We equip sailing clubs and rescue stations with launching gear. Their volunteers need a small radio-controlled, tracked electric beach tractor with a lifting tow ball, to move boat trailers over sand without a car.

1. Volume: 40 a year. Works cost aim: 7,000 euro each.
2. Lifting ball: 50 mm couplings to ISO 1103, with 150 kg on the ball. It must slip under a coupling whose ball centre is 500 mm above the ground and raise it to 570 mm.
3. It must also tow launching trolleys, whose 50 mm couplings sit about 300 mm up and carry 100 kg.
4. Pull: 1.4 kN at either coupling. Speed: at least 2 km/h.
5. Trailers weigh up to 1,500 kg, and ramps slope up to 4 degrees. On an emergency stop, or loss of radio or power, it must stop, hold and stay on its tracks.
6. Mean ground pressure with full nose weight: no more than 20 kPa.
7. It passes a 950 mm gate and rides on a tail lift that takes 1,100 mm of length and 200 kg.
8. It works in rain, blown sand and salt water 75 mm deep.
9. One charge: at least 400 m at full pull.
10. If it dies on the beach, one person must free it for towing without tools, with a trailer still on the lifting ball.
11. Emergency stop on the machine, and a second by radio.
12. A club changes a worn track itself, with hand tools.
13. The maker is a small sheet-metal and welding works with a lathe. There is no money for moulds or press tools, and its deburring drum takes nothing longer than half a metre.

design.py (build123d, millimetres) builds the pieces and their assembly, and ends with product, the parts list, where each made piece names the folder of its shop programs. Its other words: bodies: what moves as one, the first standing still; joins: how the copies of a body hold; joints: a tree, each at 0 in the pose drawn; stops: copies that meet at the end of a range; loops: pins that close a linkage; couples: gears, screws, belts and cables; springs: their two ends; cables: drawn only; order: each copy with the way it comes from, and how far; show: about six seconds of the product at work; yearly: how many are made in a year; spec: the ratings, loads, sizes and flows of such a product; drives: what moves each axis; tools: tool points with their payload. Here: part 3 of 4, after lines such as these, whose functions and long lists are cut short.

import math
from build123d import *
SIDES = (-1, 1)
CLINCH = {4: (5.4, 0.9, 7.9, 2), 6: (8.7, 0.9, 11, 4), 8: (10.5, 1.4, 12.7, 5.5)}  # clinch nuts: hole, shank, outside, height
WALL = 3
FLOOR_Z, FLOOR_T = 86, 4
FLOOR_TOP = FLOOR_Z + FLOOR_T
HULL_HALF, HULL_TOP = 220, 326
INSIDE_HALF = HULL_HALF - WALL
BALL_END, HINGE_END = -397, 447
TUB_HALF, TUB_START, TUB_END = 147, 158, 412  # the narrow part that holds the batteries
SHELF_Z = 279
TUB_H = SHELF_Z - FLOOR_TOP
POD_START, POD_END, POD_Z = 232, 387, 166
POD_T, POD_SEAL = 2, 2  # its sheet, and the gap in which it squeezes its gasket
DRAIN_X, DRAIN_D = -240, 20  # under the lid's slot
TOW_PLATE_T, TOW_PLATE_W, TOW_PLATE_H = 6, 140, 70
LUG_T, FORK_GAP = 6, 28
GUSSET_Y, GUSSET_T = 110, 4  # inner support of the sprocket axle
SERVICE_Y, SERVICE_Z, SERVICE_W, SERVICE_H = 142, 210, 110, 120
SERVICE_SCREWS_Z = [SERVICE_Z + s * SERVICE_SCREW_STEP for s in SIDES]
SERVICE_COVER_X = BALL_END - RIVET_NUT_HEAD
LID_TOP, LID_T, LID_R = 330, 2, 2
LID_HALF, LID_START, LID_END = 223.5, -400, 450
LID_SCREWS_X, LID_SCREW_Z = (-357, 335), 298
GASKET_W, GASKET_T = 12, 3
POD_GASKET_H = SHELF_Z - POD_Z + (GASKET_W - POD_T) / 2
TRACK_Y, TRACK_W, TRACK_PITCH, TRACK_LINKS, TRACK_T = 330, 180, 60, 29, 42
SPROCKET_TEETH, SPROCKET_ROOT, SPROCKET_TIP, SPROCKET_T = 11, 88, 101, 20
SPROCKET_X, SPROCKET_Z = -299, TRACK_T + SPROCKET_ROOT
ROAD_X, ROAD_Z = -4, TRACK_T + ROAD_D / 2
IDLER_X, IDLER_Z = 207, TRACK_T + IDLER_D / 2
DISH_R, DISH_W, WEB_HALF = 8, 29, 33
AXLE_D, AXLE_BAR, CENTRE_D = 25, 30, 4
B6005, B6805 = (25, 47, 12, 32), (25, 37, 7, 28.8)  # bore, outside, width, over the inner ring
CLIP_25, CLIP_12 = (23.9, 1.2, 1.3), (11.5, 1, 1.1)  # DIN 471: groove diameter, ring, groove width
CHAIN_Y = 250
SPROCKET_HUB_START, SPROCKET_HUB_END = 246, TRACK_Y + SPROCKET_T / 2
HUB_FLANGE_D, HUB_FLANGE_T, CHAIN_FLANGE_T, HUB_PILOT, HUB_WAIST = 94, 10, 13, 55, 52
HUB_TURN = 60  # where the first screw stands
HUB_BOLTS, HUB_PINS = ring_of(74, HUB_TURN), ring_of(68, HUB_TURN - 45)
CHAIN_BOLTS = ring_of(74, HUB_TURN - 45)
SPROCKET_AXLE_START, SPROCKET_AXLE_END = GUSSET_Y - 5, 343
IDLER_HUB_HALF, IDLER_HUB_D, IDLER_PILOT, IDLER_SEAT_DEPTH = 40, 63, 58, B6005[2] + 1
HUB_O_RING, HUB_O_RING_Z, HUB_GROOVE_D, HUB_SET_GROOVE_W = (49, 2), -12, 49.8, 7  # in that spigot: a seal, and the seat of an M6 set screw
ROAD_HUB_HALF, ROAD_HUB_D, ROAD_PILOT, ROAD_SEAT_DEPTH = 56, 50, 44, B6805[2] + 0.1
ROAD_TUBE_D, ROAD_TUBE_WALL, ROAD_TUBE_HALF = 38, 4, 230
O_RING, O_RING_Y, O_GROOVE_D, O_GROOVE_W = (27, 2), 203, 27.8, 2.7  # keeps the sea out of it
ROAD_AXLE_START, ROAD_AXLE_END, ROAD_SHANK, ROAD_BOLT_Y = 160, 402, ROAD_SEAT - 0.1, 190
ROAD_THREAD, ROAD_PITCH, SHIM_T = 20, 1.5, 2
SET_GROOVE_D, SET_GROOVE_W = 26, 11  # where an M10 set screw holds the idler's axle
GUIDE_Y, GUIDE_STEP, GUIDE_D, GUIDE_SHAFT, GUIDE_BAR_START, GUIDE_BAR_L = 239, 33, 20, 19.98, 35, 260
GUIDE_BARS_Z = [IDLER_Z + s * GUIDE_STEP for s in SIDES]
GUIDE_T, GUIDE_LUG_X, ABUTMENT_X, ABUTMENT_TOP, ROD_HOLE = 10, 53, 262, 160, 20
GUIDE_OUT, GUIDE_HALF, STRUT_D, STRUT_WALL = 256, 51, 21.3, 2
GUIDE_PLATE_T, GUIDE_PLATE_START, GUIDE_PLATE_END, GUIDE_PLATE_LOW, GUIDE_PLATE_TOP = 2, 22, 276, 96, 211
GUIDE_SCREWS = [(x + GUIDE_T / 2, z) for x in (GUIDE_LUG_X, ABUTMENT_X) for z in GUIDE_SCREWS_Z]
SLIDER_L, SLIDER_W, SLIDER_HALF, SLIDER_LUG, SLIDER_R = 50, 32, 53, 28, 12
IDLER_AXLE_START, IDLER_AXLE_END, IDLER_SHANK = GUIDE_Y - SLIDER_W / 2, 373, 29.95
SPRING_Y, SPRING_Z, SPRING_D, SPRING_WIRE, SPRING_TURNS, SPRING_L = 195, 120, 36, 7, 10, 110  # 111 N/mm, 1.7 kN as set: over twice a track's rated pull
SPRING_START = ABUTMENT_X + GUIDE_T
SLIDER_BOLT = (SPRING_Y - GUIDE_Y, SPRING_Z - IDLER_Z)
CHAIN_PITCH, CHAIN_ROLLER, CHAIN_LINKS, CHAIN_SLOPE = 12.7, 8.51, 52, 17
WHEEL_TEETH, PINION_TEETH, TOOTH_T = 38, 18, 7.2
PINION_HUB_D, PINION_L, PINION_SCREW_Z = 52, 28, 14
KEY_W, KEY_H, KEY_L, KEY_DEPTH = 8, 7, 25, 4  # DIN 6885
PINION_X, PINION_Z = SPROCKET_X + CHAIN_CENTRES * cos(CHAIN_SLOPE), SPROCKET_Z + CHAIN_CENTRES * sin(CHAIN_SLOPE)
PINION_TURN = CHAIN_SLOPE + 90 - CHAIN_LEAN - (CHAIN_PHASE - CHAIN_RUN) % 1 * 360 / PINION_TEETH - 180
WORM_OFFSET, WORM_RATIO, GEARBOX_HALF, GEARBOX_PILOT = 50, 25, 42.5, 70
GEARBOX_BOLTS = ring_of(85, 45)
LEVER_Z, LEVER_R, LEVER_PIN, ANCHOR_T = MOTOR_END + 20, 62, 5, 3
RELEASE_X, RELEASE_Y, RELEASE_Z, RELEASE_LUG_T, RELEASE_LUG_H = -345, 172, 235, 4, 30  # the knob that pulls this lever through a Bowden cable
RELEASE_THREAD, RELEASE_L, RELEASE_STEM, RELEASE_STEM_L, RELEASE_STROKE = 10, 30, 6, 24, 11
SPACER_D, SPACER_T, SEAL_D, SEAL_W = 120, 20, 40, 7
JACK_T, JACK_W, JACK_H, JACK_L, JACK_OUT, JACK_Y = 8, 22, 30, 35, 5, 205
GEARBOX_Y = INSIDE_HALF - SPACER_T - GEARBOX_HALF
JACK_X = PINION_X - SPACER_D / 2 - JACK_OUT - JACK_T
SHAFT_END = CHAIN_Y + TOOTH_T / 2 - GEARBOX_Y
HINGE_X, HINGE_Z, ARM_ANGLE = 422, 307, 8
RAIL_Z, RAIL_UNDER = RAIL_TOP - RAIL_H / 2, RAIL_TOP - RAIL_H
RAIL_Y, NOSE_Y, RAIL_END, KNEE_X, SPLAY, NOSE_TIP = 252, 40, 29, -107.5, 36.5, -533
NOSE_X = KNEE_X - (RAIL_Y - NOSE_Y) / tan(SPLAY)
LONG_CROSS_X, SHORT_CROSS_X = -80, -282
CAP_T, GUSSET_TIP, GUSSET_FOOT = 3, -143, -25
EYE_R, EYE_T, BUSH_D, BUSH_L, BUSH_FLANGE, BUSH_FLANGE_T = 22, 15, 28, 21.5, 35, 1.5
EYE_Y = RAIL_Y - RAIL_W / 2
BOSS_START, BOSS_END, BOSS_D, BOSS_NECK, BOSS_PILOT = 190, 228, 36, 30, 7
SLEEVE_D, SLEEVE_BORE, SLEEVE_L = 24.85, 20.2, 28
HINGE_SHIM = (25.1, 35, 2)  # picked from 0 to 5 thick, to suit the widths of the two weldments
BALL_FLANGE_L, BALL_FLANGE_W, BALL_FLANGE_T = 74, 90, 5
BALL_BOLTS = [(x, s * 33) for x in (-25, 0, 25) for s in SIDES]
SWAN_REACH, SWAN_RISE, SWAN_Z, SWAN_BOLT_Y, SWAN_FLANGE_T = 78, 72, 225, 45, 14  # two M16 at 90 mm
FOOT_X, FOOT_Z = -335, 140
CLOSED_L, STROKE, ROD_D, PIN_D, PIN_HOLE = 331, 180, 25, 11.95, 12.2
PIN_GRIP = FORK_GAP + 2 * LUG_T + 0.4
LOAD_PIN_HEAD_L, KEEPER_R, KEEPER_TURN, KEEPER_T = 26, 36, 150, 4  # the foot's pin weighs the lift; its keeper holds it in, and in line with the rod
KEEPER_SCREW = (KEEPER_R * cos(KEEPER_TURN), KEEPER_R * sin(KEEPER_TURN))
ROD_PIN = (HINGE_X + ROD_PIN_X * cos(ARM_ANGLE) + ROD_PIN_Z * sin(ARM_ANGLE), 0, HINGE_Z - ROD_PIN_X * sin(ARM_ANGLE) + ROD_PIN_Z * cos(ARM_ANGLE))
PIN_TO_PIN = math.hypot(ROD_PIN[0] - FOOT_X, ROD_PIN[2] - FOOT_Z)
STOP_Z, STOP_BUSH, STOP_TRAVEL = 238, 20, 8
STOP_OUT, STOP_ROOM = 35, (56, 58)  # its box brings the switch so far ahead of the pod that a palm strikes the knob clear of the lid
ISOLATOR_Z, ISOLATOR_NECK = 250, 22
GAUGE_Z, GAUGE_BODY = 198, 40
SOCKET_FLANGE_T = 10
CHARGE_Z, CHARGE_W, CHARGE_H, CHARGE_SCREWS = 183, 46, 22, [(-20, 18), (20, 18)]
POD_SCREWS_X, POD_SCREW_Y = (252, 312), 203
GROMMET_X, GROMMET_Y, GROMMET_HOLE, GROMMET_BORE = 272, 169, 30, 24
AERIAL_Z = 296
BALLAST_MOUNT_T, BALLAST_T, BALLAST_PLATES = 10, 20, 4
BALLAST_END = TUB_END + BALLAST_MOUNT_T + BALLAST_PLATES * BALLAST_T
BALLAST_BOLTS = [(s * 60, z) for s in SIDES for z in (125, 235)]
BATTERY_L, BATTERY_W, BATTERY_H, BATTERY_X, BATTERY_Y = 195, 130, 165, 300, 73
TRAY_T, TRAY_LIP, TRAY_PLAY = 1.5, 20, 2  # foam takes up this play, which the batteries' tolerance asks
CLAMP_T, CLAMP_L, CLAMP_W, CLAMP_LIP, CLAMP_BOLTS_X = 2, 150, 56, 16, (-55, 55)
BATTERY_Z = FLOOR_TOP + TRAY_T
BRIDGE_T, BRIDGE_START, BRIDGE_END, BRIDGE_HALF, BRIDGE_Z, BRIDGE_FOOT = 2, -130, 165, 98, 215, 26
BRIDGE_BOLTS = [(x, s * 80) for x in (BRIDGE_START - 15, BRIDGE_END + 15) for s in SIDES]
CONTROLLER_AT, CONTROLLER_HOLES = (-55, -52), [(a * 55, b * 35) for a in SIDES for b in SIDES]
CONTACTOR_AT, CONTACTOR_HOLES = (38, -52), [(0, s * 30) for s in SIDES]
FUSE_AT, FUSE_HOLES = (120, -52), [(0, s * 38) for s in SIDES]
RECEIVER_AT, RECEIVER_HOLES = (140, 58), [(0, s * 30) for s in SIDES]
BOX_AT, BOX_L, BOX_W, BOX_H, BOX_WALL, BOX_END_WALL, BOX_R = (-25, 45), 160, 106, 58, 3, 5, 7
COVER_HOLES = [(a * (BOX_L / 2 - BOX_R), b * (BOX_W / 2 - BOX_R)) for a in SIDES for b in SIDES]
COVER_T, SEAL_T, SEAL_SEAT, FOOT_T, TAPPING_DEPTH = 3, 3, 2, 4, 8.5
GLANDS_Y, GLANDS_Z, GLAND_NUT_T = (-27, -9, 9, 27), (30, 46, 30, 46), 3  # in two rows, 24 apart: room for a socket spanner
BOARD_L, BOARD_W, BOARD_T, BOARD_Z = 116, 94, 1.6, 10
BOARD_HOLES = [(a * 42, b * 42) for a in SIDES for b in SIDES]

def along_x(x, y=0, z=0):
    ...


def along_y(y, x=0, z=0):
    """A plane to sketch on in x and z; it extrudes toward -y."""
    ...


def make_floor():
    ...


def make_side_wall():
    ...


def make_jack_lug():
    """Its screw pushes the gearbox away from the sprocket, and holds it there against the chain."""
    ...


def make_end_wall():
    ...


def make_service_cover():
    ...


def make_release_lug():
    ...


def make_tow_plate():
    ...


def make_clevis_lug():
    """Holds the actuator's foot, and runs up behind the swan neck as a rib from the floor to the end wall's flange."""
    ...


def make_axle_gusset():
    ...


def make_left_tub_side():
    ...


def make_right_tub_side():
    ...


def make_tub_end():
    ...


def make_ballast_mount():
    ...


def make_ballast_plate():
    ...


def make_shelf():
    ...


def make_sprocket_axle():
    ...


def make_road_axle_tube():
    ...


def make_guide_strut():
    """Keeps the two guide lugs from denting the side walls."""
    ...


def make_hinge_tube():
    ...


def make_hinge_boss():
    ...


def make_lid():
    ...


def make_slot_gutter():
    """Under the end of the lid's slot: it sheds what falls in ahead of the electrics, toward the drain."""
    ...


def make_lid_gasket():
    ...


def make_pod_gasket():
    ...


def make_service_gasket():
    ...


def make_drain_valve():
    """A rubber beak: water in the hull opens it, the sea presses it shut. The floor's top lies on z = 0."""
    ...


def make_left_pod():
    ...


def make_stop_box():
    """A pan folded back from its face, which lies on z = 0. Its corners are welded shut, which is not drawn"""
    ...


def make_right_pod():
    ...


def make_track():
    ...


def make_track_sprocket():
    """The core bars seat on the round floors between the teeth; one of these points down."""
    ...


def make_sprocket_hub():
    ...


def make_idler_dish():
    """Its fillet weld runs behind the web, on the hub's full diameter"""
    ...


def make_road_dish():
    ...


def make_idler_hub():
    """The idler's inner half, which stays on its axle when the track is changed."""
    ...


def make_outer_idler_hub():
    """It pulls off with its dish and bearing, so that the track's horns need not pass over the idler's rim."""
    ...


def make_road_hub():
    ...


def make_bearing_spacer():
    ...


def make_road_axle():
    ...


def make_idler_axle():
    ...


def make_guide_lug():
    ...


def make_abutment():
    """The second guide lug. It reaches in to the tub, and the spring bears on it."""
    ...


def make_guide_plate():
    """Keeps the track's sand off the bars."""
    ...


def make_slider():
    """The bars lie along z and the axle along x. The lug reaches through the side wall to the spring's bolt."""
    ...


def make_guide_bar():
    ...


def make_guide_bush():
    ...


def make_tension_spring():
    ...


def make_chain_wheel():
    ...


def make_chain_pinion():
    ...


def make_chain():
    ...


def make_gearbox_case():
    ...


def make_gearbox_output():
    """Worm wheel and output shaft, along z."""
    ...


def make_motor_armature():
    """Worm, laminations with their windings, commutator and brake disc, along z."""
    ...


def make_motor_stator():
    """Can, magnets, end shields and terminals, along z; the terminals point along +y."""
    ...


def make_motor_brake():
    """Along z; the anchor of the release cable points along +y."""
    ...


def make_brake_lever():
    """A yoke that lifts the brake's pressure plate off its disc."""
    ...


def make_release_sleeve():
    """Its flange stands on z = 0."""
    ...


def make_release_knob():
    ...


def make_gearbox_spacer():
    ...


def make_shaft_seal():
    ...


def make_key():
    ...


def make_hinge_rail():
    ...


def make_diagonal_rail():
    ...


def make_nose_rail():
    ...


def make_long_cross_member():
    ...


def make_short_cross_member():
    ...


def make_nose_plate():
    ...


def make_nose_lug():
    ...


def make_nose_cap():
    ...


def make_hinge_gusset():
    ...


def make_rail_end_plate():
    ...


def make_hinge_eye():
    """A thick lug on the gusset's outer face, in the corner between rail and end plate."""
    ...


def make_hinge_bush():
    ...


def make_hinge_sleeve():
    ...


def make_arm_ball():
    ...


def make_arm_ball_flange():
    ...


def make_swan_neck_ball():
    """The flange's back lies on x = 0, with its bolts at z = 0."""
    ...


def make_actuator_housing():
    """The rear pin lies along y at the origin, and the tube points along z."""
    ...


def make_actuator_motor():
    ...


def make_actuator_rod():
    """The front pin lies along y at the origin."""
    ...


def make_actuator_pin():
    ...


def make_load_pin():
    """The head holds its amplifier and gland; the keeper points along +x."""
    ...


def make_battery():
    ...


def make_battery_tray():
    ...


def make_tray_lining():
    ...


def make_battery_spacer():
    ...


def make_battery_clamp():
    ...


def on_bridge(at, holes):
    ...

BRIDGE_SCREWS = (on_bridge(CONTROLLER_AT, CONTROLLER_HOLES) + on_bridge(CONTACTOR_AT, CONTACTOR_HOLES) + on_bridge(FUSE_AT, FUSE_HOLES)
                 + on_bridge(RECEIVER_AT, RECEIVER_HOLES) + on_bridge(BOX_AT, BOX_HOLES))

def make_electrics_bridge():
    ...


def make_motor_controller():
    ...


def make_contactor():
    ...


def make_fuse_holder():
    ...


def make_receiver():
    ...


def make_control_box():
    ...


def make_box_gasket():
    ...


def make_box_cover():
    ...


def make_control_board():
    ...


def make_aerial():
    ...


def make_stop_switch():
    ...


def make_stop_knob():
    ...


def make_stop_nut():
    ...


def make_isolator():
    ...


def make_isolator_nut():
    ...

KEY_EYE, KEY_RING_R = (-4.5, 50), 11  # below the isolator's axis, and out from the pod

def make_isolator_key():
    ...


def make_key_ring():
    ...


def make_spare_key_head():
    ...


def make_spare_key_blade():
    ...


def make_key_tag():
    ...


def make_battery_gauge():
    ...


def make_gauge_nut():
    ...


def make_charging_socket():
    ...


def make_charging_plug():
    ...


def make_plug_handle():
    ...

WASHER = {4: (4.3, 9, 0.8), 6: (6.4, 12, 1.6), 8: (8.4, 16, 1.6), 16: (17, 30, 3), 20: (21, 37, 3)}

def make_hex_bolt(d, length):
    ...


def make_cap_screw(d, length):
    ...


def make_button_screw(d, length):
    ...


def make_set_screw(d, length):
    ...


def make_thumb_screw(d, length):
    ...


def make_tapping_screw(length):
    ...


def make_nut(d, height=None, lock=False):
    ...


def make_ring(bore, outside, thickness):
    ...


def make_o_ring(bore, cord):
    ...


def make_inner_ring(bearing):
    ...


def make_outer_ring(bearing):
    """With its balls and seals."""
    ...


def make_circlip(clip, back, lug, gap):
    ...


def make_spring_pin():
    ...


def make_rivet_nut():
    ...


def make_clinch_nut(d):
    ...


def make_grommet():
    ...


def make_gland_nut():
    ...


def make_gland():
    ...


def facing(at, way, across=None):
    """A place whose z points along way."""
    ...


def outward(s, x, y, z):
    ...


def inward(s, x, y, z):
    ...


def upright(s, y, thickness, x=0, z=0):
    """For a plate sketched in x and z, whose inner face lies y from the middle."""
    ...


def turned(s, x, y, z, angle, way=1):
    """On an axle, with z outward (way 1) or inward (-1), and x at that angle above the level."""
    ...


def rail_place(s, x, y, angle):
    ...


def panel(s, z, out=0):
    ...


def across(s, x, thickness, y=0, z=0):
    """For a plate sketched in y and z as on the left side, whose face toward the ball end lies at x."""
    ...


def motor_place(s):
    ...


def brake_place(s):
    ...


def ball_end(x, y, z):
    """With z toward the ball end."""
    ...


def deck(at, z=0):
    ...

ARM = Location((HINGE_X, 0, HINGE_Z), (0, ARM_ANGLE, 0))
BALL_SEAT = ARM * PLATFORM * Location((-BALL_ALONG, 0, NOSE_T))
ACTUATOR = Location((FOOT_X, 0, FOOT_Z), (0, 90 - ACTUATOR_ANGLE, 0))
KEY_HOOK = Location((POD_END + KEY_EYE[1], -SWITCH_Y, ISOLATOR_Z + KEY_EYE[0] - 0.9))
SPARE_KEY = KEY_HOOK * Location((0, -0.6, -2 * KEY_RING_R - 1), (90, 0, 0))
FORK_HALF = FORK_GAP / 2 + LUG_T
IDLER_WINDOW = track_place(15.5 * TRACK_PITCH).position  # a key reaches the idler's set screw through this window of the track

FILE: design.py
IDLER_TURN = math.degrees(math.atan2(IDLER_WINDOW.Z - IDLER_Z, IDLER_WINDOW.X - IDLER_X))
SPROCKET_BEARINGS = (SPROCKET_HUB_START, SPROCKET_HUB_END - 1 - B6005[2])
IDLER_BEARINGS = (TRACK_Y - IDLER_HUB_HALF + 1, TRACK_Y + IDLER_HUB_HALF - 1 - B6005[2])
ROAD_BEARINGS = (TRACK_Y - ROAD_HUB_HALF, TRACK_Y + ROAD_HUB_HALF - B6805[2])
SPRING_END = SPRING_START + SPRING_L
CLAMP_Z = BATTERY_Z + BATTERY_H
TOW_PLATE_X = BALL_END + WALL

if __name__ == "__main__":
    side_wall, jack_lug, clevis_lug, axle_gusset, sprocket_axle, hinge_boss = make_side_wall(), make_jack_lug(), make_clevis_lug(), make_axle_gusset(), make_sprocket_axle(), make_hinge_boss()
    track, track_sprocket, sprocket_hub, chain_wheel, chain, pinion = make_track(), make_track_sprocket(), make_sprocket_hub(), make_chain_wheel(), make_chain(), make_chain_pinion()
    idler_dish, idler_hub, idler_axle, road_dish, road_hub, road_axle = make_idler_dish(), make_idler_hub(), make_idler_axle(), make_road_dish(), make_road_hub(), make_road_axle()
    guide_lug, guide_plate, guide_bar, guide_bush, abutment = make_guide_lug(), make_guide_plate(), make_guide_bar(), make_guide_bush(), make_abutment()
    slider, spring, pod_gasket, o_ring, hinge_shim = make_slider(), make_tension_spring(), make_pod_gasket(), make_o_ring(*O_RING), make_ring(*HINGE_SHIM)
    outer_idler_hub, hub_o_ring, service_cover, service_gasket = make_outer_idler_hub(), make_o_ring(*HUB_O_RING), make_service_cover(), make_service_gasket()
    brake_lever, release_lug, release_sleeve, release_knob = make_brake_lever(), make_release_lug(), make_release_sleeve(), make_release_knob()
    gearbox, output, armature, stator, brake = make_gearbox_case(), make_gearbox_output(), make_motor_armature(), make_motor_stator(), make_motor_brake()
    gearbox_spacer, shaft_seal, key, bearing_spacer, battery = make_gearbox_spacer(), make_shaft_seal(), make_key(), make_bearing_spacer(), make_battery()
    hinge_rail, diagonal_rail, nose_rail, nose_lug, nose_cap = make_hinge_rail(), make_diagonal_rail(), make_nose_rail(), make_nose_lug(), make_nose_cap()
    hinge_gusset, end_plate, hinge_eye, hinge_bush, hinge_sleeve = make_hinge_gusset(), make_rail_end_plate(), make_hinge_eye(), make_hinge_bush(), make_hinge_sleeve()
    inner_6005, outer_6005, inner_6805, outer_6805 = make_inner_ring(B6005), make_outer_ring(B6005), make_inner_ring(B6805), make_outer_ring(B6805)
    axle_clip, pin_clip, spring_pin = make_circlip(CLIP_25, 3, 4.4, 4.2), make_circlip(CLIP_12, 1.8, 3.3, 3.3), make_spring_pin()
    clinch_nut = {d: make_clinch_nut(d) for d in CLINCH}
    rivet_nut, grommet, gland, gland_nut, shim = make_rivet_nut(), make_grommet(), make_gland(), make_gland_nut(), make_ring(20.1, 28, SHIM_T)
    washer = {d: make_ring(*sizes) for d, sizes in WASHER.items()}
    ballast_plate = make_ballast_plate()
    bolt = {size: make_hex_bolt(*size) for size in ((8, 16), (8, 35), (8, 50), (8, 90), (8, 190), (16, 50), (16, 200), (20, 60))}
    screw = {size: make_cap_screw(*size) for size in ((4, 8), (4, 12), (6, 10), (6, 20), (10, 20), (10, 30))}
    set_screw = {size: make_set_screw(*size) for size in ((6, 10), (10, 12))}
    guide_screw, tapping_screw, thumb_screw = make_button_screw(6, 12), make_tapping_screw(9.5), make_thumb_screw(6, 20)
    lock_nut, thin_nut, jack_nut, release_nut = {d: make_nut(d, lock=True) for d in (8, 16)}, make_nut(20, 10), make_nut(8), make_nut(RELEASE_THREAD, 5)

    assembly = Compound(children=[
        Location((0, 0, FLOOR_Z)) * make_floor(),  # Floor-1
        *[upright(s, INSIDE_HALF, WALL) * side_wall for s in SIDES],  # Side wall
        Location() * make_end_wall(),  # End wall-1
        along_x(TOW_PLATE_X, 0, SWAN_Z).location * make_tow_plate(),  # Tow plate-1
        *[upright(s, FORK_GAP / 2, LUG_T, FOOT_X, FOOT_Z) * clevis_lug for s in SIDES],  # Clevis lug
        *[upright(s, GUSSET_Y, GUSSET_T, SPROCKET_X, SPROCKET_Z) * axle_gusset for s in SIDES],  # Axle gusset
        Location() * make_right_tub_side(),  # Right tub side-1
        Location() * make_left_tub_side(),  # Left tub side-1
        along_x(TUB_END - WALL, 0, FLOOR_TOP + TUB_H / 2).location * make_tub_end(),  # Tub end-1
        Location() * make_shelf(),  # Shelf-1
        *[outward(s, SPROCKET_X, SPROCKET_AXLE_START, SPROCKET_Z) * sprocket_axle for s in SIDES],  # Sprocket axle
        along_y(0, ROAD_X, ROAD_Z).location * make_road_axle_tube(),  # Road axle tube-1
        along_y(0, HINGE_X, HINGE_Z).location * make_hinge_tube(),  # Hinge tube-1
        *[outward(s, HINGE_X, BOSS_START, HINGE_Z) * hinge_boss for s in SIDES],  # Hinge boss
        *[across(s, GUIDE_LUG_X, GUIDE_T) * guide_lug for s in SIDES],  # Guide lug
        *[across(s, ABUTMENT_X, GUIDE_T) * abutment for s in SIDES],  # Abutment
        along_y(0, GUIDE_LUG_X + GUIDE_T / 2, IDLER_Z).location * make_guide_strut(),  # Guide strut-1
        *[across(s, JACK_X, JACK_T, JACK_Y, PINION_Z) * jack_lug for s in SIDES],  # Jack lug
        *[across(s, RELEASE_X, RELEASE_LUG_T, RELEASE_Y, RELEASE_Z) * release_lug for s in SIDES],  # Release lug
        Location((DRAIN_X, 0, FLOOR_TOP)) * make_drain_valve(),  # Drain valve-1
        Location() * make_lid(),  # Lid-1
        Location() * make_slot_gutter(),  # Slot gutter-1
        Location(((BALL_END + HINGE_END) / 2, 0, LID_TOP - LID_T - GASKET_T)) * make_lid_gasket(),  # Lid gasket-1
        *[outward(s, x, HULL_HALF, LID_SCREW_Z) * rivet_nut for s in SIDES for x in LID_SCREWS_X],  # Rivet nut
        *[outward(s, x, LID_HALF, LID_SCREW_Z) * washer[6] for s in SIDES for x in LID_SCREWS_X],  # Washer M6
        *[outward(s, x, LID_HALF + WASHER[6][2], LID_SCREW_Z) * screw[6, 20] for s in SIDES for x in LID_SCREWS_X],  # Lid screw
        *[ball_end(BALL_END, s * SERVICE_Y, z) * rivet_nut for s in SIDES for z in SERVICE_SCREWS_Z],  # Rivet nut
        *[ball_end(SERVICE_COVER_X, s * SERVICE_Y, SERVICE_Z) * service_cover for s in SIDES],  # Service cover
        *[along_x(SERVICE_COVER_X, s * SERVICE_Y, SERVICE_Z).location * service_gasket for s in SIDES],  # Service gasket
        *[ball_end(SERVICE_COVER_X - WALL, s * SERVICE_Y, z) * thumb_screw for s in SIDES for z in SERVICE_SCREWS_Z],  # Thumb screw, nylon patch
        Location() * make_right_pod(),  # Right pod-1
        Location() * make_left_pod(),  # Left pod-1
        *[outward(s, (POD_START + POD_END) / 2, TUB_HALF, SHELF_Z - POD_GASKET_H / 2) * pod_gasket for s in SIDES],  # Pod gasket
        *[facing((x, s * POD_SCREW_Y, SHELF_Z - POD_T), (0, 0, -1)) * clinch_nut[6] for s in SIDES for x in POD_SCREWS_X],  # Clinch nut M6
        *[Location((x, s * POD_SCREW_Y, SHELF_Z + WALL)) * screw[6, 10] for s in SIDES for x in POD_SCREWS_X],  # Cap screw M6, thread lock

        *[Location((GROMMET_X, s * GROMMET_Y, SHELF_Z + WALL)) * grommet for s in SIDES],  # Grommet
        Location((BALL_END, 0, SWAN_Z)) * make_swan_neck_ball(),  # Swan neck ball-1
        *[facing((BALL_END - SWAN_FLANGE_T, s * SWAN_BOLT_Y, SWAN_Z), (-1, 0, 0)) * bolt[16, 50] for s in SIDES],  # Swan neck bolt
        *[along_x(TOW_PLATE_X + TOW_PLATE_T, s * SWAN_BOLT_Y, SWAN_Z).location * washer[16] for s in SIDES],  # Washer M16
        *[along_x(TOW_PLATE_X + TOW_PLATE_T + WASHER[16][2], s * SWAN_BOLT_Y, SWAN_Z).location * lock_nut[16] for s in SIDES],  # Lock nut M16

        *[Location((0, s * TRACK_Y, 0)) * track for s in SIDES],  # Track
        *[upright(s, TRACK_Y - SPROCKET_T / 2, SPROCKET_T, SPROCKET_X, SPROCKET_Z) * track_sprocket for s in SIDES],  # Track sprocket
        *[turned(s, SPROCKET_X, SPROCKET_HUB_START, SPROCKET_Z, 0 if s < 0 else 2 * HUB_TURN) * sprocket_hub for s in SIDES],  # Sprocket hub
        *[upright(s, CHAIN_Y, 0, SPROCKET_X, SPROCKET_Z) * chain_wheel for s in SIDES],  # Chain wheel
        *[inward(s, SPROCKET_X + x, CHAIN_Y - TOOTH_T / 2, SPROCKET_Z + z) * screw[10, 20] for s in SIDES for x, z in CHAIN_BOLTS],  # Chain wheel screw, thread lock
        *[inward(s, SPROCKET_X + x, TRACK_Y - SPROCKET_T / 2 - HUB_FLANGE_T, SPROCKET_Z + z) * screw[10, 30] for s in SIDES for x, z in HUB_BOLTS],  # Hub screw, thread lock
        *[inward(s, SPROCKET_X + x, SPROCKET_HUB_END, SPROCKET_Z + z) * spring_pin for s in SIDES for x, z in HUB_PINS],  # Spring pin
        *[outward(s, SPROCKET_X, y, SPROCKET_Z) * inner_6005 for s in SIDES for y in SPROCKET_BEARINGS],  # Bearing 6005 inner ring
        *[outward(s, SPROCKET_X, y, SPROCKET_Z) * outer_6005 for s in SIDES for y in SPROCKET_BEARINGS],  # Bearing 6005 outer ring
        *[outward(s, SPROCKET_X, SPROCKET_BEARINGS[1] + B6005[2] + 0.1, SPROCKET_Z) * axle_clip for s in SIDES],  # Axle circlip
        *[upright(s, CHAIN_Y, 0, SPROCKET_X, SPROCKET_Z) * Rot(0, 0, CHAIN_SLOPE) * chain for s in SIDES],  # Chain
        *[turned(s, PINION_X, CHAIN_Y, PINION_Z, PINION_TURN, -1) * pinion for s in SIDES],  # Chain pinion
        *[turned(s, PINION_X, CHAIN_Y - PINION_SCREW_Z, PINION_Z, PINION_TURN) * along_x(AXLE_D / 2 + KEY_H - KEY_DEPTH + 10).location * set_screw[6, 10] for s in SIDES],  # Pinion set screw, thread lock
        *[turned(s, PINION_X, GEARBOX_Y, PINION_Z, PINION_TURN) * facing((AXLE_D / 2 - KEY_DEPTH, 0, SHAFT_END - 1.5 - KEY_L / 2), (1, 0, 0), (0, 0, 1)) * key for s in SIDES],  # Key
        *[Location((PINION_X, s * GEARBOX_Y, PINION_Z)) * gearbox for s in SIDES],  # Gearbox case
        *[turned(s, PINION_X, GEARBOX_Y, PINION_Z, PINION_TURN) * output for s in SIDES],  # Gearbox output
        *[motor_place(s) * stator for s in SIDES],  # Motor stator
        *[motor_place(s) * armature for s in SIDES],  # Motor armature
        *[brake_place(s) * brake for s in SIDES],  # Motor brake
        *[brake_place(s) * brake_lever for s in SIDES],  # Brake lever
        *[ball_end(RELEASE_X, s * RELEASE_Y, RELEASE_Z) * release_sleeve for s in SIDES],  # Release sleeve
        *[ball_end(RELEASE_X, s * RELEASE_Y, RELEASE_Z) * release_knob for s in SIDES],  # Release knob
        *[along_x(RELEASE_X + RELEASE_LUG_T, s * RELEASE_Y, RELEASE_Z).location * release_nut for s in SIDES],  # Release nut, thread lock
        *[outward(s, PINION_X, INSIDE_HALF - SPACER_T, PINION_Z) * gearbox_spacer for s in SIDES],  # Gearbox spacer
        *[inward(s, PINION_X, INSIDE_HALF - 0.5, PINION_Z) * shaft_seal for s in SIDES],  # Shaft seal
        *[outward(s, PINION_X + x, HULL_HALF, PINION_Z + z) * washer[8] for s in SIDES for x, z in GEARBOX_BOLTS],  # Washer M8
        *[outward(s, PINION_X + x, HULL_HALF + WASHER[8][2], PINION_Z + z) * bolt[8, 35] for s in SIDES for x, z in GEARBOX_BOLTS],  # Gearbox bolt, thread lock
        *[facing((PINION_X - SPACER_D / 2 - JACK_L, s * JACK_Y, PINION_Z), (-1, 0, 0)) * bolt[8, JACK_L] for s in SIDES],  # Jack screw
        *[facing((JACK_X, s * JACK_Y, PINION_Z), (-1, 0, 0)) * jack_nut for s in SIDES],  # Jack nut

        *[outward(s, ROAD_X, ROAD_AXLE_START, ROAD_Z) * road_axle for s in SIDES],  # Road axle
        *[outward(s, ROAD_X, O_RING_Y, ROAD_Z) * o_ring for s in SIDES],  # Axle O-ring
        *[facing((ROAD_X - ROAD_TUBE_D / 2, s * ROAD_BOLT_Y, ROAD_Z), (-1, 0, 0)) * bolt[8, 50] for s in SIDES],  # Axle cross bolt
        *[along_x(ROAD_X + ROAD_TUBE_D / 2, s * ROAD_BOLT_Y, ROAD_Z).location * lock_nut[8] for s in SIDES],  # Lock nut M8
        *[outward(s, ROAD_X, TRACK_Y, ROAD_Z) * road_hub for s in SIDES],  # Road hub
        *[outward(way, ROAD_X, way * s * TRACK_Y + WEB_HALF, ROAD_Z) * road_dish for s in SIDES for way in SIDES],  # Road dish
        *[outward(s, ROAD_X, y, ROAD_Z) * inner_6805 for s in SIDES for y in ROAD_BEARINGS],  # Bearing 6805 inner ring
        *[outward(s, ROAD_X, y, ROAD_Z) * outer_6805 for s in SIDES for y in ROAD_BEARINGS],  # Bearing 6805 outer ring
        *[outward(s, ROAD_X, TRACK_Y, ROAD_Z) * bearing_spacer for s in SIDES],  # Bearing spacer
        *[outward(s, ROAD_X, TRACK_Y + ROAD_HUB_HALF, ROAD_Z) * shim for s in SIDES],  # Shim ring
        *[outward(s, ROAD_X, TRACK_Y + ROAD_HUB_HALF + SHIM_T, ROAD_Z) * thin_nut for s in SIDES],  # Axle nut, thread lock

        *[facing((x, s * GUIDE_Y, z), (way, 0, 0)) * guide_bush for s in SIDES for x, way in ((GUIDE_LUG_X, -1), (SPRING_START, 1)) for z in GUIDE_BARS_Z],  # Guide bush
        *[upright(s, GUIDE_OUT, GUIDE_PLATE_T) * guide_plate for s in SIDES],  # Guide plate
        *[outward(s, x, GUIDE_OUT + GUIDE_PLATE_T, z) * guide_screw for s in SIDES for x, z in GUIDE_SCREWS],  # Guide screw, thread lock
        *[across(s, IDLER_X, 0, GUIDE_Y, IDLER_Z) * slider for s in SIDES],  # Slider
        *[along_x(GUIDE_BAR_START, s * GUIDE_Y, z).location * guide_bar for s in SIDES for z in GUIDE_BARS_Z],  # Guide bar
        *[facing((IDLER_X, s * GUIDE_Y, z + way * (GUIDE_SHAFT / 2 + 12)), (0, 0, way)) * set_screw[10, 12] for s in SIDES for z, way in zip(GUIDE_BARS_Z, SIDES)],  # Slider set screw, thread lock
        *[outward(s, IDLER_X, IDLER_AXLE_START, IDLER_Z) * idler_axle for s in SIDES],  # Idler axle
        *[facing((IDLER_X - SET_GROOVE_D / 2 - 12, s * GUIDE_Y, IDLER_Z), (-1, 0, 0)) * set_screw[10, 12] for s in SIDES],  # Slider set screw, thread lock
        *[along_x(SPRING_START, s * SPRING_Y, SPRING_Z).location * spring for s in SIDES],  # Tension spring
        *[along_x(SPRING_END, s * SPRING_Y, SPRING_Z).location * washer[16] for s in SIDES],  # Washer M16
        *[along_x(SPRING_END + WASHER[16][2], s * SPRING_Y, SPRING_Z).location * bolt[16, 200] for s in SIDES],  # Tension bolt, nylon patch
        *[outward(s, IDLER_X, TRACK_Y, IDLER_Z) * idler_hub for s in SIDES],  # Idler hub
        *[outward(s, IDLER_X, TRACK_Y + HUB_O_RING_Z, IDLER_Z) * hub_o_ring for s in SIDES],  # Hub O-ring
        *[turned(s, IDLER_X, TRACK_Y, IDLER_Z, IDLER_TURN) * outer_idler_hub for s in SIDES],  # Outer idler hub
        *[turned(s, IDLER_X, TRACK_Y, IDLER_Z, IDLER_TURN) * along_x(HUB_GROOVE_D / 2 + 10).location * set_screw[6, 10] for s in SIDES],  # Idler set screw, thread lock
        *[outward(way, IDLER_X, way * s * TRACK_Y + WEB_HALF, IDLER_Z) * idler_dish for s in SIDES for way in SIDES],  # Idler dish
        *[outward(s, IDLER_X, y, IDLER_Z) * inner_6005 for s in SIDES for y in IDLER_BEARINGS],  # Bearing 6005 inner ring
        *[outward(s, IDLER_X, y, IDLER_Z) * outer_6005 for s in SIDES for y in IDLER_BEARINGS],  # Bearing 6005 outer ring
        *[outward(s, IDLER_X, IDLER_BEARINGS[1] + B6005[2] + 0.1, IDLER_Z) * axle_clip for s in SIDES],  # Axle circlip

        *[rail_place(s, KNEE_X, RAIL_Y, 0) * hinge_rail for s in SIDES],  # Hinge rail
        *[rail_place(s, NOSE_X, NOSE_Y, SPLAY) * diagonal_rail for s in SIDES],  # Diagonal rail
        *[rail_place(s, NOSE_TIP, NOSE_Y, 0) * nose_rail for s in SIDES],  # Nose rail
        rail_place(1, LONG_CROSS_X, 0, 90) * make_long_cross_member(),  # Long cross member-1
        rail_place(1, SHORT_CROSS_X, 0, 90) * make_short_cross_member(),  # Short cross member-1
        ARM * make_nose_plate(),  # Nose plate-1
        *[ARM * upright(s, FORK_GAP / 2, LUG_T) * nose_lug for s in SIDES],  # Nose lug
        *[ARM * along_x(NOSE_TIP - CAP_T, s * NOSE_Y, RAIL_Z).location * nose_cap for s in SIDES],  # Nose cap
        *[ARM * upright(s, EYE_Y, LUG_T) * hinge_gusset for s in SIDES],  # Hinge gusset
        *[ARM * facing((RAIL_END + CAP_T * (s < 0), s * RAIL_Y, 0), (s, 0, 0), (0, s, 0)) * end_plate for s in SIDES],  # Rail end plate
        *[ARM * upright(s, EYE_Y + LUG_T, EYE_T) * hinge_eye for s in SIDES],  # Hinge eye
        *[inward(s, HINGE_X, EYE_Y, HINGE_Z) * hinge_bush for s in SIDES],  # Hinge bush
        *[outward(s, HINGE_X, BOSS_END, HINGE_Z) * hinge_shim for s in SIDES],  # Hinge shim
        *[outward(s, HINGE_X, BOSS_END, HINGE_Z) * hinge_sleeve for s in SIDES],  # Hinge sleeve
        *[outward(s, HINGE_X, BOSS_END + SLEEVE_L, HINGE_Z) * washer[20] for s in SIDES],  # Washer M20
        *[outward(s, HINGE_X, BOSS_END + SLEEVE_L + WASHER[20][2], HINGE_Z) * bolt[20, 60] for s in SIDES],  # Hinge bolt, thread lock
        BALL_SEAT * make_arm_ball_flange(),  # Arm ball flange-1
        BALL_SEAT * Location((0, 0, BALL_FLANGE_T)) * make_arm_ball(),  # Arm ball-1
        *[BALL_SEAT * Location((x, y, BALL_FLANGE_T)) * washer[8] for x, y in BALL_BOLTS],  # Washer M8
        *[BALL_SEAT * Location((x, y, BALL_FLANGE_T + WASHER[8][2])) * bolt[8, 16] for x, y in BALL_BOLTS],  # Ball bolt, thread lock
        ACTUATOR * make_actuator_housing(),  # Actuator housing-1
        ACTUATOR * make_actuator_motor(),  # Actuator motor-1
        ACTUATOR * Location((0, 0, PIN_TO_PIN)) * make_actuator_rod(),  # Actuator rod-1
        inward(1, ROD_PIN[0], FORK_HALF, ROD_PIN[2]) * make_actuator_pin(),  # Actuator pin-1
        inward(1, ROD_PIN[0], FORK_HALF - PIN_GRIP - 0.05, ROD_PIN[2]) * pin_clip,  # Pin circlip-1
        turned(-1, FOOT_X, FORK_HALF, FOOT_Z, KEEPER_TURN, -1) * make_load_pin(),  # Load pin-1
        outward(-1, FOOT_X + KEEPER_SCREW[0], FORK_HALF + KEEPER_T, FOOT_Z + KEEPER_SCREW[1]) * screw[6, 10],  # Cap screw M6, thread lock-5

        along_x(TUB_END).location * make_ballast_mount(),  # Ballast mount-1
        *[along_x(TUB_END + BALLAST_MOUNT_T + k * BALLAST_T).location * ballast_plate for k in range(BALLAST_PLATES)],  # Ballast plate
        *[along_x(BALLAST_END, y, z).location * washer[8] for y, z in BALLAST_BOLTS],  # Washer M8
        *[along_x(BALLAST_END + WASHER[8][2], y, z).location * bolt[8, 90] for y, z in BALLAST_BOLTS],  # Ballast bolt, thread lock

        Location((BATTERY_X, 0, FLOOR_TOP)) * make_battery_tray(),  # Battery tray-1
        Location((BATTERY_X, 0, FLOOR_TOP + TRAY_LIP)) * make_tray_lining(),  # Tray lining-1
        Location((BATTERY_X, 0, BATTERY_Z)) * make_battery_spacer(),  # Battery spacer-1
        *[Location((BATTERY_X, s * BATTERY_Y, BATTERY_Z), (0, 0, 90 - 90 * s)) * battery for s in SIDES],  # Battery
        Location((BATTERY_X, 0, CLAMP_Z)) * make_battery_clamp(),  # Battery clamp-1
        *[facing((BATTERY_X + x, 0, FLOOR_Z), (0, 0, -1)) * bolt[8, 190] for x in CLAMP_BOLTS_X],  # Battery bolt, nylon patch
        *[Location((BATTERY_X + x, 0, BATTERY_Z)) * clinch_nut[8] for x in CLAMP_BOLTS_X],  # Clinch nut M8
        *[Location((BATTERY_X + x, 0, CLAMP_Z + CLAMP_T)) * lock_nut[8] for x in CLAMP_BOLTS_X],  # Lock nut M8
        Location() * make_electrics_bridge(),  # Electrics bridge-1
        *[deck(at, -BRIDGE_T) * Rot(180, 0, 0) * clinch_nut[4] for at in BRIDGE_SCREWS],  # Clinch nut M4
        deck(CONTROLLER_AT) * make_motor_controller(),  # Motor controller-1
        deck(CONTACTOR_AT) * make_contactor(),  # Contactor-1
        deck(FUSE_AT) * make_fuse_holder(),  # Fuse holder-1
        deck(RECEIVER_AT) * make_receiver(),  # Receiver-1
        deck(BOX_AT) * make_control_box(),  # Control box-1
        *[deck(at, FOOT_T) * screw[4, 8] for at in BRIDGE_SCREWS],  # Cap screw M4, nylon patch
        *[Location((x, y, FLOOR_TOP + BRIDGE_T)) * washer[4] for x, y in BRIDGE_BOLTS],  # Washer M4
        *[Location((x, y, FLOOR_TOP + BRIDGE_T + WASHER[4][2])) * screw[4, 8] for x, y in BRIDGE_BOLTS],  # Cap screw M4, nylon patch
        deck(BOX_AT, BOARD_Z) * make_control_board(),  # Control board-1
        deck(BOX_AT, BOX_H) * make_box_gasket(),  # Box gasket-1
        deck(BOX_AT, BOX_H + SEAL_SEAT) * make_box_cover(),  # Box cover-1
        *[deck(at, BOARD_Z + BOARD_T) * tapping_screw for at in on_bridge(BOX_AT, BOARD_HOLES)],  # Tapping screw
        *[deck(at, BOX_H + SEAL_SEAT + COVER_T) * tapping_screw for at in on_bridge(BOX_AT, COVER_HOLES)],  # Tapping screw
        *[deck(BOX_AT, z) * facing((s * BOX_L / 2, y, 0), (s, 0, 0), (0, 0, 1)) * gland for s in SIDES for y, z in zip(GLANDS_Y, GLANDS_Z)],  # Cable gland
        *[deck(BOX_AT, z) * facing((s * (BOX_L / 2 - BOX_END_WALL), y, 0), (-s, 0, 0), (0, 0, 1)) * gland_nut for s in SIDES for y, z in zip(GLANDS_Y, GLANDS_Z)],  # Gland nut
        along_x(HINGE_END, 0, AERIAL_Z).location * make_aerial(),  # Aerial-1
        panel(1, STOP_Z, STOP_OUT) * make_stop_box(),  # Stop box-1
        panel(1, STOP_Z, STOP_OUT) * make_stop_switch(),  # Emergency stop switch-1
        panel(1, STOP_Z, STOP_OUT) * make_stop_nut(),  # Emergency stop nut-1
        panel(1, STOP_Z, STOP_OUT) * make_stop_knob(),  # Emergency stop button-1
        panel(1, CHARGE_Z) * make_charging_socket(),  # Charging socket-1
        *[panel(1, CHARGE_Z) * Location(at) * screw[4, 12] for at in CHARGE_SCREWS],  # Socket screw
        panel(1, CHARGE_Z) * make_charging_plug(),  # Charging plug-1
        panel(1, CHARGE_Z) * Rot(0, 0, 180) * make_plug_handle(),  # Plug handle-1
        panel(-1, ISOLATOR_Z) * make_isolator(),  # Isolator-1
        panel(-1, ISOLATOR_Z) * make_isolator_nut(),  # Isolator nut-1
        panel(-1, ISOLATOR_Z) * make_isolator_key(),  # Isolator key-1
        KEY_HOOK * Location((0, 0, -KEY_RING_R), (0, 90, 0)) * make_key_ring(),  # Key ring-1
        SPARE_KEY * make_spare_key_head(),  # Spare key head-1
        SPARE_KEY * make_spare_key_blade(),  # Spare key blade-1
        SPARE_KEY * Location((0, 0, -3.1)) * make_key_tag(),  # Key tag-1
        panel(-1, GAUGE_Z) * make_battery_gauge(),  # Battery gauge-1
        panel(-1, GAUGE_Z, -POD_T) * Rot(180, 0, 0) * make_gauge_nut(),  # Gauge nut-1
    ])


# ---------------------------------------------------------------- the product


def copies(name, *numbers):
    return [f"{name}-{k}" for k in numbers]


def share(name, n, count, before=0):
    """The count copies that belong to side n."""
    return copies(name, *range(before + (n - 1) * count + 1, before + n * count + 1))


def made(name, material, finish, **more):
    return {name: {"folder": name.lower().replace(" ", "_"), "material": material, "finish": finish, **more}}


def bought(name, sold_as, finish=None, material=None, grams=None, **more):
    entry = {"bought": sold_as, "finish": finish, "material": material, "grams": grams, **more}
    return {name: {word: value for word, value in entry.items() if value is not None}}


def thread(male, d, pitch, start, end):
    return {"male": male, "d": d, "pitch": pitch, "from": list(start), "to": list(end)}


def put(names, way=None, travel=0, **more):
    return {"put": [names] if isinstance(names, str) else names, **({"from": list(way), "travel": travel} if way else {}), **more}


def point_of(place, local):
    return list((place * Location(local)).position)


def way_of(place, local=(0, 0, 1)):
    return tuple((place * Location(local)).position - place.position)


GREEN, ORANGE, BLACK, GREY = "#36d24a paint", "#f4581f paint", "black paint", "#2b3238 paint"
ZINC, RED = "zinc steel", "#d0201c plastic"
S235, S355, C45, DC01, DX51D = "mild steel S235", "structural steel S355", "steel C45", "steel DC01", "galvanised steel DX51D"
GEARMOTOR = "worm gearbox reducer size 50, 25:1, with 24 V 600 W 3000 rpm DC motor, suppressed, and 1 N m spring brake, 9 W, whose hand release also opens the coil's lead, IP55"
RELEASE_CABLE = "Bowden pull cable with turn-to-lock knob, for a 10 mm panel hole, stainless wire"
LINEAR_ACTUATOR = "linear actuator 24 V 5 A, 4000 N, 10 mm/s, stroke 180, self-locking lead screw, limit switches, position potentiometer, IP66"
EMERGENCY_STOP = "emergency stop switch 24 V 125 A with a second break contact of 10 A, latching, 40 mm mushroom button, IP66"
ISOLATOR = "battery isolator switch 24 V 100 A continuous, 250 A for a minute, with key and an auxiliary contact of 10 A, IP66"
ARM_BALL = "flanged tow ball 50 mm ISO 1103"
CHARGE_PLUG = "two-pole plug 50 A with handle"
SPARE = "spare key"

PIECES = {}

for entry in (
    *[made(name, S235, GREEN) for name in ("Floor", "Side wall", "End wall", "Tow plate", "Clevis lug", "Axle gusset", "Right tub side", "Left tub side", "Tub end", "Shelf",
                                           "Road axle tube", "Hinge tube", "Guide lug", "Abutment", "Guide strut", "Jack lug", "Ballast mount")],
    *[made(name, S355, GREEN) for name in ("Sprocket axle", "Hinge boss")],
    made("Lid", DC01, GREEN), made("Slot gutter", DC01, GREEN), made("Right pod", DC01, GREY), made("Left pod", DC01, GREY), made("Stop box", DC01, GREY),
    made("Guide plate", DC01, BLACK), made("Ballast plate", S235, BLACK),
    *[made(name, S355, BLACK) for name in ("Idler dish", "Road dish", "Idler hub", "Road hub", "Sprocket hub")],
    made("Track sprocket", "wear steel 450 HB", "#3a3835 paint"),
    made("Slider", S235, ZINC, threads=[thread(False, 16, 2, (*SLIDER_BOLT, SLIDER_L / 2), (*SLIDER_BOLT, -SLIDER_L / 2))]),
    made("Idler axle", C45, ZINC), made("Road axle", C45, ZINC), made("Bearing spacer", S355, ZINC),
    made("Gearbox spacer", "aluminium 6061-T6", "aluminium"),
    *[made(name, S235, ORANGE) for name in ("Hinge rail", "Diagonal rail", "Nose rail", "Long cross member", "Short cross member", "Nose cap", "Rail end plate")],
    *[made(name, S355, ORANGE) for name in ("Nose plate", "Nose lug", "Hinge gusset", "Hinge eye")],
    *[made(name, "stainless steel 316", "stainless steel") for name in ("Hinge sleeve", "Actuator pin")],
    *[made(name, DX51D, ZINC) for name in ("Battery tray", "Battery clamp", "Electrics bridge")],
    made("Control box", "PA12", "grey plastic"), made("Box cover", "aluminium 5052-H32", "aluminium"), made("Box gasket", "foam", "black rubber"),
    made("Control board", "FR4", "green"),
    made("Outer idler hub", S355, BLACK), made("Release lug", S235, GREEN), made("Service cover", S235, GREEN),

    bought("Track", "rubber track 180 x 60 x 29, an endless belt with steel cords and core bars", "#3b3c42 rubber", "rubber", 11100),
    bought("Chain", "roller chain 08B-1, 52 links with a spring-clip connecting link, plated", "dark steel", "steel", 460),
    bought("Chain wheel", "plate sprocket 08B-1, 38 teeth, bored 55 and drilled", "blackened steel", "steel"),
    bought("Chain pinion", "sprocket 08B-1, 18 teeth, hardened, bore 25 with keyway", "steel", "steel",
           threads=[thread(False, 6, 1, (AXLE_D / 2 + KEY_H - KEY_DEPTH + 0.3, 0, PINION_SCREW_Z), (PINION_HUB_D / 2, 0, PINION_SCREW_Z))]),
    bought("Gearbox case", GEARMOTOR, "aluminium", "aluminium", 2300,
           threads=[thread(False, 8, 1.25, (x, s * GEARBOX_HALF, z), (x, s * (GEARBOX_HALF - 16), z)) for s in SIDES for x, z in GEARBOX_BOLTS]),
    bought("Gearbox output", GEARMOTOR, "steel", "steel", 1400), bought("Motor stator", GEARMOTOR, BLACK, "steel", 3300),
    bought("Motor armature", GEARMOTOR, "copper", "steel", 2500), bought("Motor brake", GEARMOTOR, ZINC, "steel", 400), bought("Brake lever", GEARMOTOR, ZINC, "steel"),
    bought("Release sleeve", RELEASE_CABLE, "nickel", "brass", threads=[thread(True, RELEASE_THREAD, 1, (0, 0, 0), (0, 0, -RELEASE_L))]),
    bought("Release knob", RELEASE_CABLE, RED, "PA6"),
    bought("Actuator housing", LINEAR_ACTUATOR, "aluminium", "aluminium", 2000), bought("Actuator motor", LINEAR_ACTUATOR, BLACK, "steel", 1100),
    bought("Actuator rod", LINEAR_ACTUATOR, "chrome", "stainless steel", 800),
    bought("Load pin", "load pin 12 x 42 with keeper plate, 5 kN, with amplifier 5 V, output 0.5 to 4.5 V, IP67", "stainless steel", "stainless steel"),
    bought("Tension spring", "compression spring, chrome silicon wire 7, outer diameter 36, free length 125, 9 active coils, ends closed and ground, coated", ZINC, "spring steel"),
    bought("Swan neck ball", "swan neck tow ball 50 mm ISO 1103, forged, two bolts at 90", "zinc steel", "steel"),
    bought("Arm ball", ARM_BALL, "zinc steel", "steel"), bought("Arm ball flange", ARM_BALL, "blackened steel", "steel"),
    bought("Battery", "sealed lead battery 12 V 35 Ah with carrying strap", "dark grey plastic", "ABS", 10500),
    bought("Motor controller", "two-channel DC motor controller 24 V, 2 x 60 A, potted", "blackened steel", "aluminium", 550),
    bought("Contactor", "contactor 100 A continuous, 250 A for a minute, coil 24 V 6 W, sealed", "black plastic", "PA6", 250),
    bought("Fuse holder", "four-way fuse holder with a fuse of 80 A and self-resetting breakers of 30 A, 10 A and 5 A", "black plastic", "PA6", 190),
    bought("Receiver", "radio receiver 2.4 GHz, 5 V, potted, with fail-safe and aerial socket, in a set with its handset, IP65, whose latching stop button cuts the transmitter", "black plastic", "ABS", 30),
    bought("Aerial", "flat adhesive antenna 2.4 GHz for metal walls", "light grey plastic", "ASA", 8),
    bought("Emergency stop switch", EMERGENCY_STOP, "black plastic", "PA6", 260, threads=[thread(True, STOP_BUSH, 1.5, (0, 0, -POD_T), (0, 0, 9 - POD_T))]),
    bought("Emergency stop button", EMERGENCY_STOP, RED, "PA6", 30),
    bought("Emergency stop nut", "panel nut M20 x 1.5, nickel plated", "nickel", "brass", threads=[thread(False, STOP_BUSH, 1.5, (0, 0, 0), (0, 0, 4))]),
    bought("Isolator", ISOLATOR, "black plastic", "PA6", 110, threads=[thread(True, ISOLATOR_NECK, 1.5, (0, 0, -POD_T), (0, 0, 28))]),
    bought("Isolator key", ISOLATOR, RED, "PA6", 10),
    bought("Isolator nut", "panel nut M22 x 1.5", "black plastic", "PA6", threads=[thread(False, ISOLATOR_NECK, 1.5, (0, 0, 0), (0, 0, 5))]),
    bought("Key ring", "split ring 24", "stainless steel", "stainless steel"),
    bought("Spare key head", SPARE, RED, "PA6"), bought("Spare key blade", SPARE, "stainless steel", "stainless steel"),
    bought("Key tag", "key tag", "#f07a28 plastic", "PP"),
    bought("Battery gauge", "battery gauge 24 V, round, IP65", "black plastic", "PC", 45, threads=[thread(True, GAUGE_BODY, 1.5, (0, 0, 0), (0, 0, -20))]),
    bought("Gauge nut", "panel nut M40 x 1.5", "black plastic", "PA6", threads=[thread(False, GAUGE_BODY, 1.5, (0, 0, 0), (0, 0, 6))]),
    bought("Charging socket", "two-pole panel socket 50 A with pilot contact, IP65 with its plug", "dark grey plastic", "PC", 60,
           threads=[thread(False, 4, 0.7, (x, y, -POD_T), (x, y, -POD_T - SOCKET_FLANGE_T)) for x, y in CHARGE_SCREWS]),
    bought("Charging plug", CHARGE_PLUG, "black plastic", "PC", 45), bought("Plug handle", CHARGE_PLUG, RED, "PC", 25),
    *[bought(name, "self-adhesive EPDM foam tape 12 x 3", "black rubber", "foam") for name in ("Lid gasket", "Pod gasket", "Tray lining")],
    bought("Service gasket", "self-adhesive EPDM foam tape 12 x 2", "black rubber", "foam"),
    bought("Battery spacer", "self-adhesive EPDM foam strip 20 x 20", "black rubber", "foam"),
    bought("Drain valve", "duckbill drain valve for a 20 mm hole, 4 mm panel, EPDM", "black rubber", "rubber", flexible=True),
    bought("Axle O-ring", "ORING 27x2"), bought("Hub O-ring", "ORING 49x2"),
    bought("Guide bar", "linear shaft 20 g6 x 260, hardened stainless steel", "stainless steel", "stainless steel"),
    bought("Guide bush", "flanged plain bush 20 x 23 x 16.5, flange 30, plastic", "dark grey plastic", "acetal (POM)"),
    bought("Hinge shim", "supporting ring DIN 988 25 x 35 x 2, stainless", "stainless steel", "stainless steel"),
    bought("Grommet", "rubber grommet for a 30 mm hole, 30 x 24, 5 mm panel", "black rubber", "rubber", flexible=True),
    bought("Shaft seal", "rotary shaft seal 25 x 40 x 7, type AS, nbr", "black rubber", "rubber", 11.8),
    bought("Key", "parallel key DIN6885 A 8 x 7 x 25", "steel", "steel", 10.2),
    bought("Hinge bush", "flanged plain bush 25 x 28 x 21.5, flange 35, plastic", "dark grey plastic", "acetal (POM)", 4.7),
    bought("Clinch nut M8", "self-clinching nut M8 for sheet from 1.4 mm", ZINC, "steel", threads=[thread(False, 8, 1.25, (0, 0, CLINCH[8][3]), (0, 0, -CLINCH[8][1]))]),
    bought("Gland nut", "lock nut for a cable gland M12 x 1.5, nickel plated", "nickel", "brass", threads=[thread(False, 12, 1.5, (0, 0, 0), (0, 0, GLAND_NUT_T))]),
    bought("Shim ring", "supporting ring DIN 988 20 x 28 x 2", "steel", "steel"),
    bought("Spring pin", "spring pin ISO 8752 8 x 30", "blackened steel", "spring steel"),
    bought("Axle circlip", "external circlip DIN 471 25 x 1.2", "blackened steel", "spring steel", 1.8, flexible=True),
    bought("Pin circlip", "external circlip DIN 471 12 x 1", "stainless steel", "stainless steel", 0.5, flexible=True),
    bought("Rivet nut", "blind rivet nut M6, flat head", ZINC, "steel", 4.3, threads=[thread(False, 6, 1, (0, 0, -7.5), (0, 0, -14))]),
    *[bought(f"Bearing {size} {ring} ring", f"BEARING {size}-2RS", "steel", "steel") for size in (6005, 6805) for ring in ("inner", "outer")],  # a contact seal on each side, greased for life
    *[bought(f"Washer M{d}", f"ISO7089 M{d}") for d in WASHER],
    bought("Lock nut M8", "ISO7040 M8"), bought("Lock nut M16", "ISO7040 M16"), bought("Axle nut, thread lock", "ISO4035 M20x1.5"),
    *[bought(f"Clinch nut M{d}", f"CLINCH M{d}") for d in (4, 6)],
    bought("Lid screw", "ISO4762 M6x20", ZINC), bought("Cap screw M6, thread lock", "ISO4762 M6x10"), bought("Cap screw M4, nylon patch", "ISO4762 M4x8"),
    bought("Socket screw", "ISO4762 M4x12"), bought("Hub screw, thread lock", "ISO4762 M10x30", ZINC), bought("Chain wheel screw, thread lock", "ISO4762 M10x20", ZINC),
    bought("Swan neck bolt", "ISO4017 M16x50"), bought("Gearbox bolt, thread lock", "ISO4017 M8x35"),
    bought("Ballast bolt, thread lock", "ISO4017 M8x90"),
    bought("Ball bolt, thread lock", "ISO4017 M8x16"), bought("Jack screw", "ISO4017 M8x35"), bought("Jack nut", "ISO4032 M8"),
    bought("Hinge bolt, thread lock", "ISO4017 M20x60"),  # 70 N m, which is what its sleeve bears
    bought("Battery bolt, nylon patch", "ISO4017 M8x190"), bought("Axle cross bolt", "ISO4017 M8x50"), bought("Guide screw, thread lock", "ISO7380 M6x12"),
    bought("Tension bolt, nylon patch", "ISO4017 M16x200"),
    bought("Pinion set screw, thread lock", "ISO4026 M6x10"), bought("Slider set screw, thread lock", "ISO4026 M10x12"),
    bought("Idler set screw, thread lock", "ISO4026 M6x10"), bought("Release nut, thread lock", "ISO4035 M10x1"),
    bought("Thumb screw, nylon patch", "knurled thumb screw M6 x 20, low form, stainless", "stainless steel", "stainless steel", 20.8, threads=[thread(True, 6, 1, (0, 0, 0), (0, 0, -20))]),
    bought("Tapping screw", "TAPPING 2.9x9.5"), bought("Cable gland", "GLAND M12"),
):
    PIECES.update(entry)

PX, PY, PZ, MX, MY, MZ = (1, 0, 0), (0, 1, 0), (0, 0, 1), (-1, 0, 0), (0, -1, 0), (0, 0, -1)
ARM_UP, ARM_DOWN, ARM_BACK, ARM_AHEAD, BALL_UP, ROD_WAY = *[way_of(ARM, way) for way in (PZ, MZ, PX, MX)], way_of(BALL_SEAT), way_of(ACTUATOR)
HANDS = ((1, -1, "right"), (2, 1, "left"))
ARM_LOW, ARM_HIGH = 5, 25
ROD_IN = CLOSED_L - PIN_TO_PIN
LEVER_SWING = math.degrees(RELEASE_STROKE / LEVER_R)

BODIES = {"hull": ["Floor-1"]}
JOINS = [
    *[["Floor-1", other, "weld"] for other in ("End wall-1", "Tub end-1")],
    ["Tow plate-1", "End wall-1", "weld"], ["Shelf-1", "Tub end-1", "weld"], ["Ballast mount-1", "Tub end-1", "weld"], ["Stop box-1", "Left pod-1", "weld"],
    ["Slot gutter-1", "Lid-1", "weld"], ["Drain valve-1", "Floor-1", "snap"], ["Lid gasket-1", "Lid-1", "glue"], ["Aerial-1", "Shelf-1", "glue"],
    ["Charging plug-1", "Charging socket-1", "press"],  # pulled out by hand; the socket's springs hold it
    # Pressing a clinch nut in, here and in the pods, makes the sheet flow into its undercut, which is not drawn
    *[[copy, "Electrics bridge-1", "press"] for copy in copies("Clinch nut M4", *range(1, len(BRIDGE_SCREWS) + 1))],
    *[[copy, "Battery tray-1", "press"] for copy in copies("Clinch nut M8", 1, 2)],
    ["Tray lining-1", "Battery tray-1", "glue"], ["Battery spacer-1", "Battery tray-1", "glue"],
    ["Key ring-1", "Isolator key-1", "linked"], ["Spare key head-1", "Key ring-1", "linked"], ["Key tag-1", "Key ring-1", "linked"],
]
JOINTS, COUPLES, STOPS, SPRINGS, DRIVES = [], [], [], [], []
ARM_COPIES = ["Long cross member-1", "Short cross member-1", "Nose plate-1", "Arm ball flange-1", "Arm ball-1", *copies("Washer M8", *range(9, 15)),
              *copies("Ball bolt, thread lock", *range(1, 7)), "Actuator pin-1", "Pin circlip-1"]
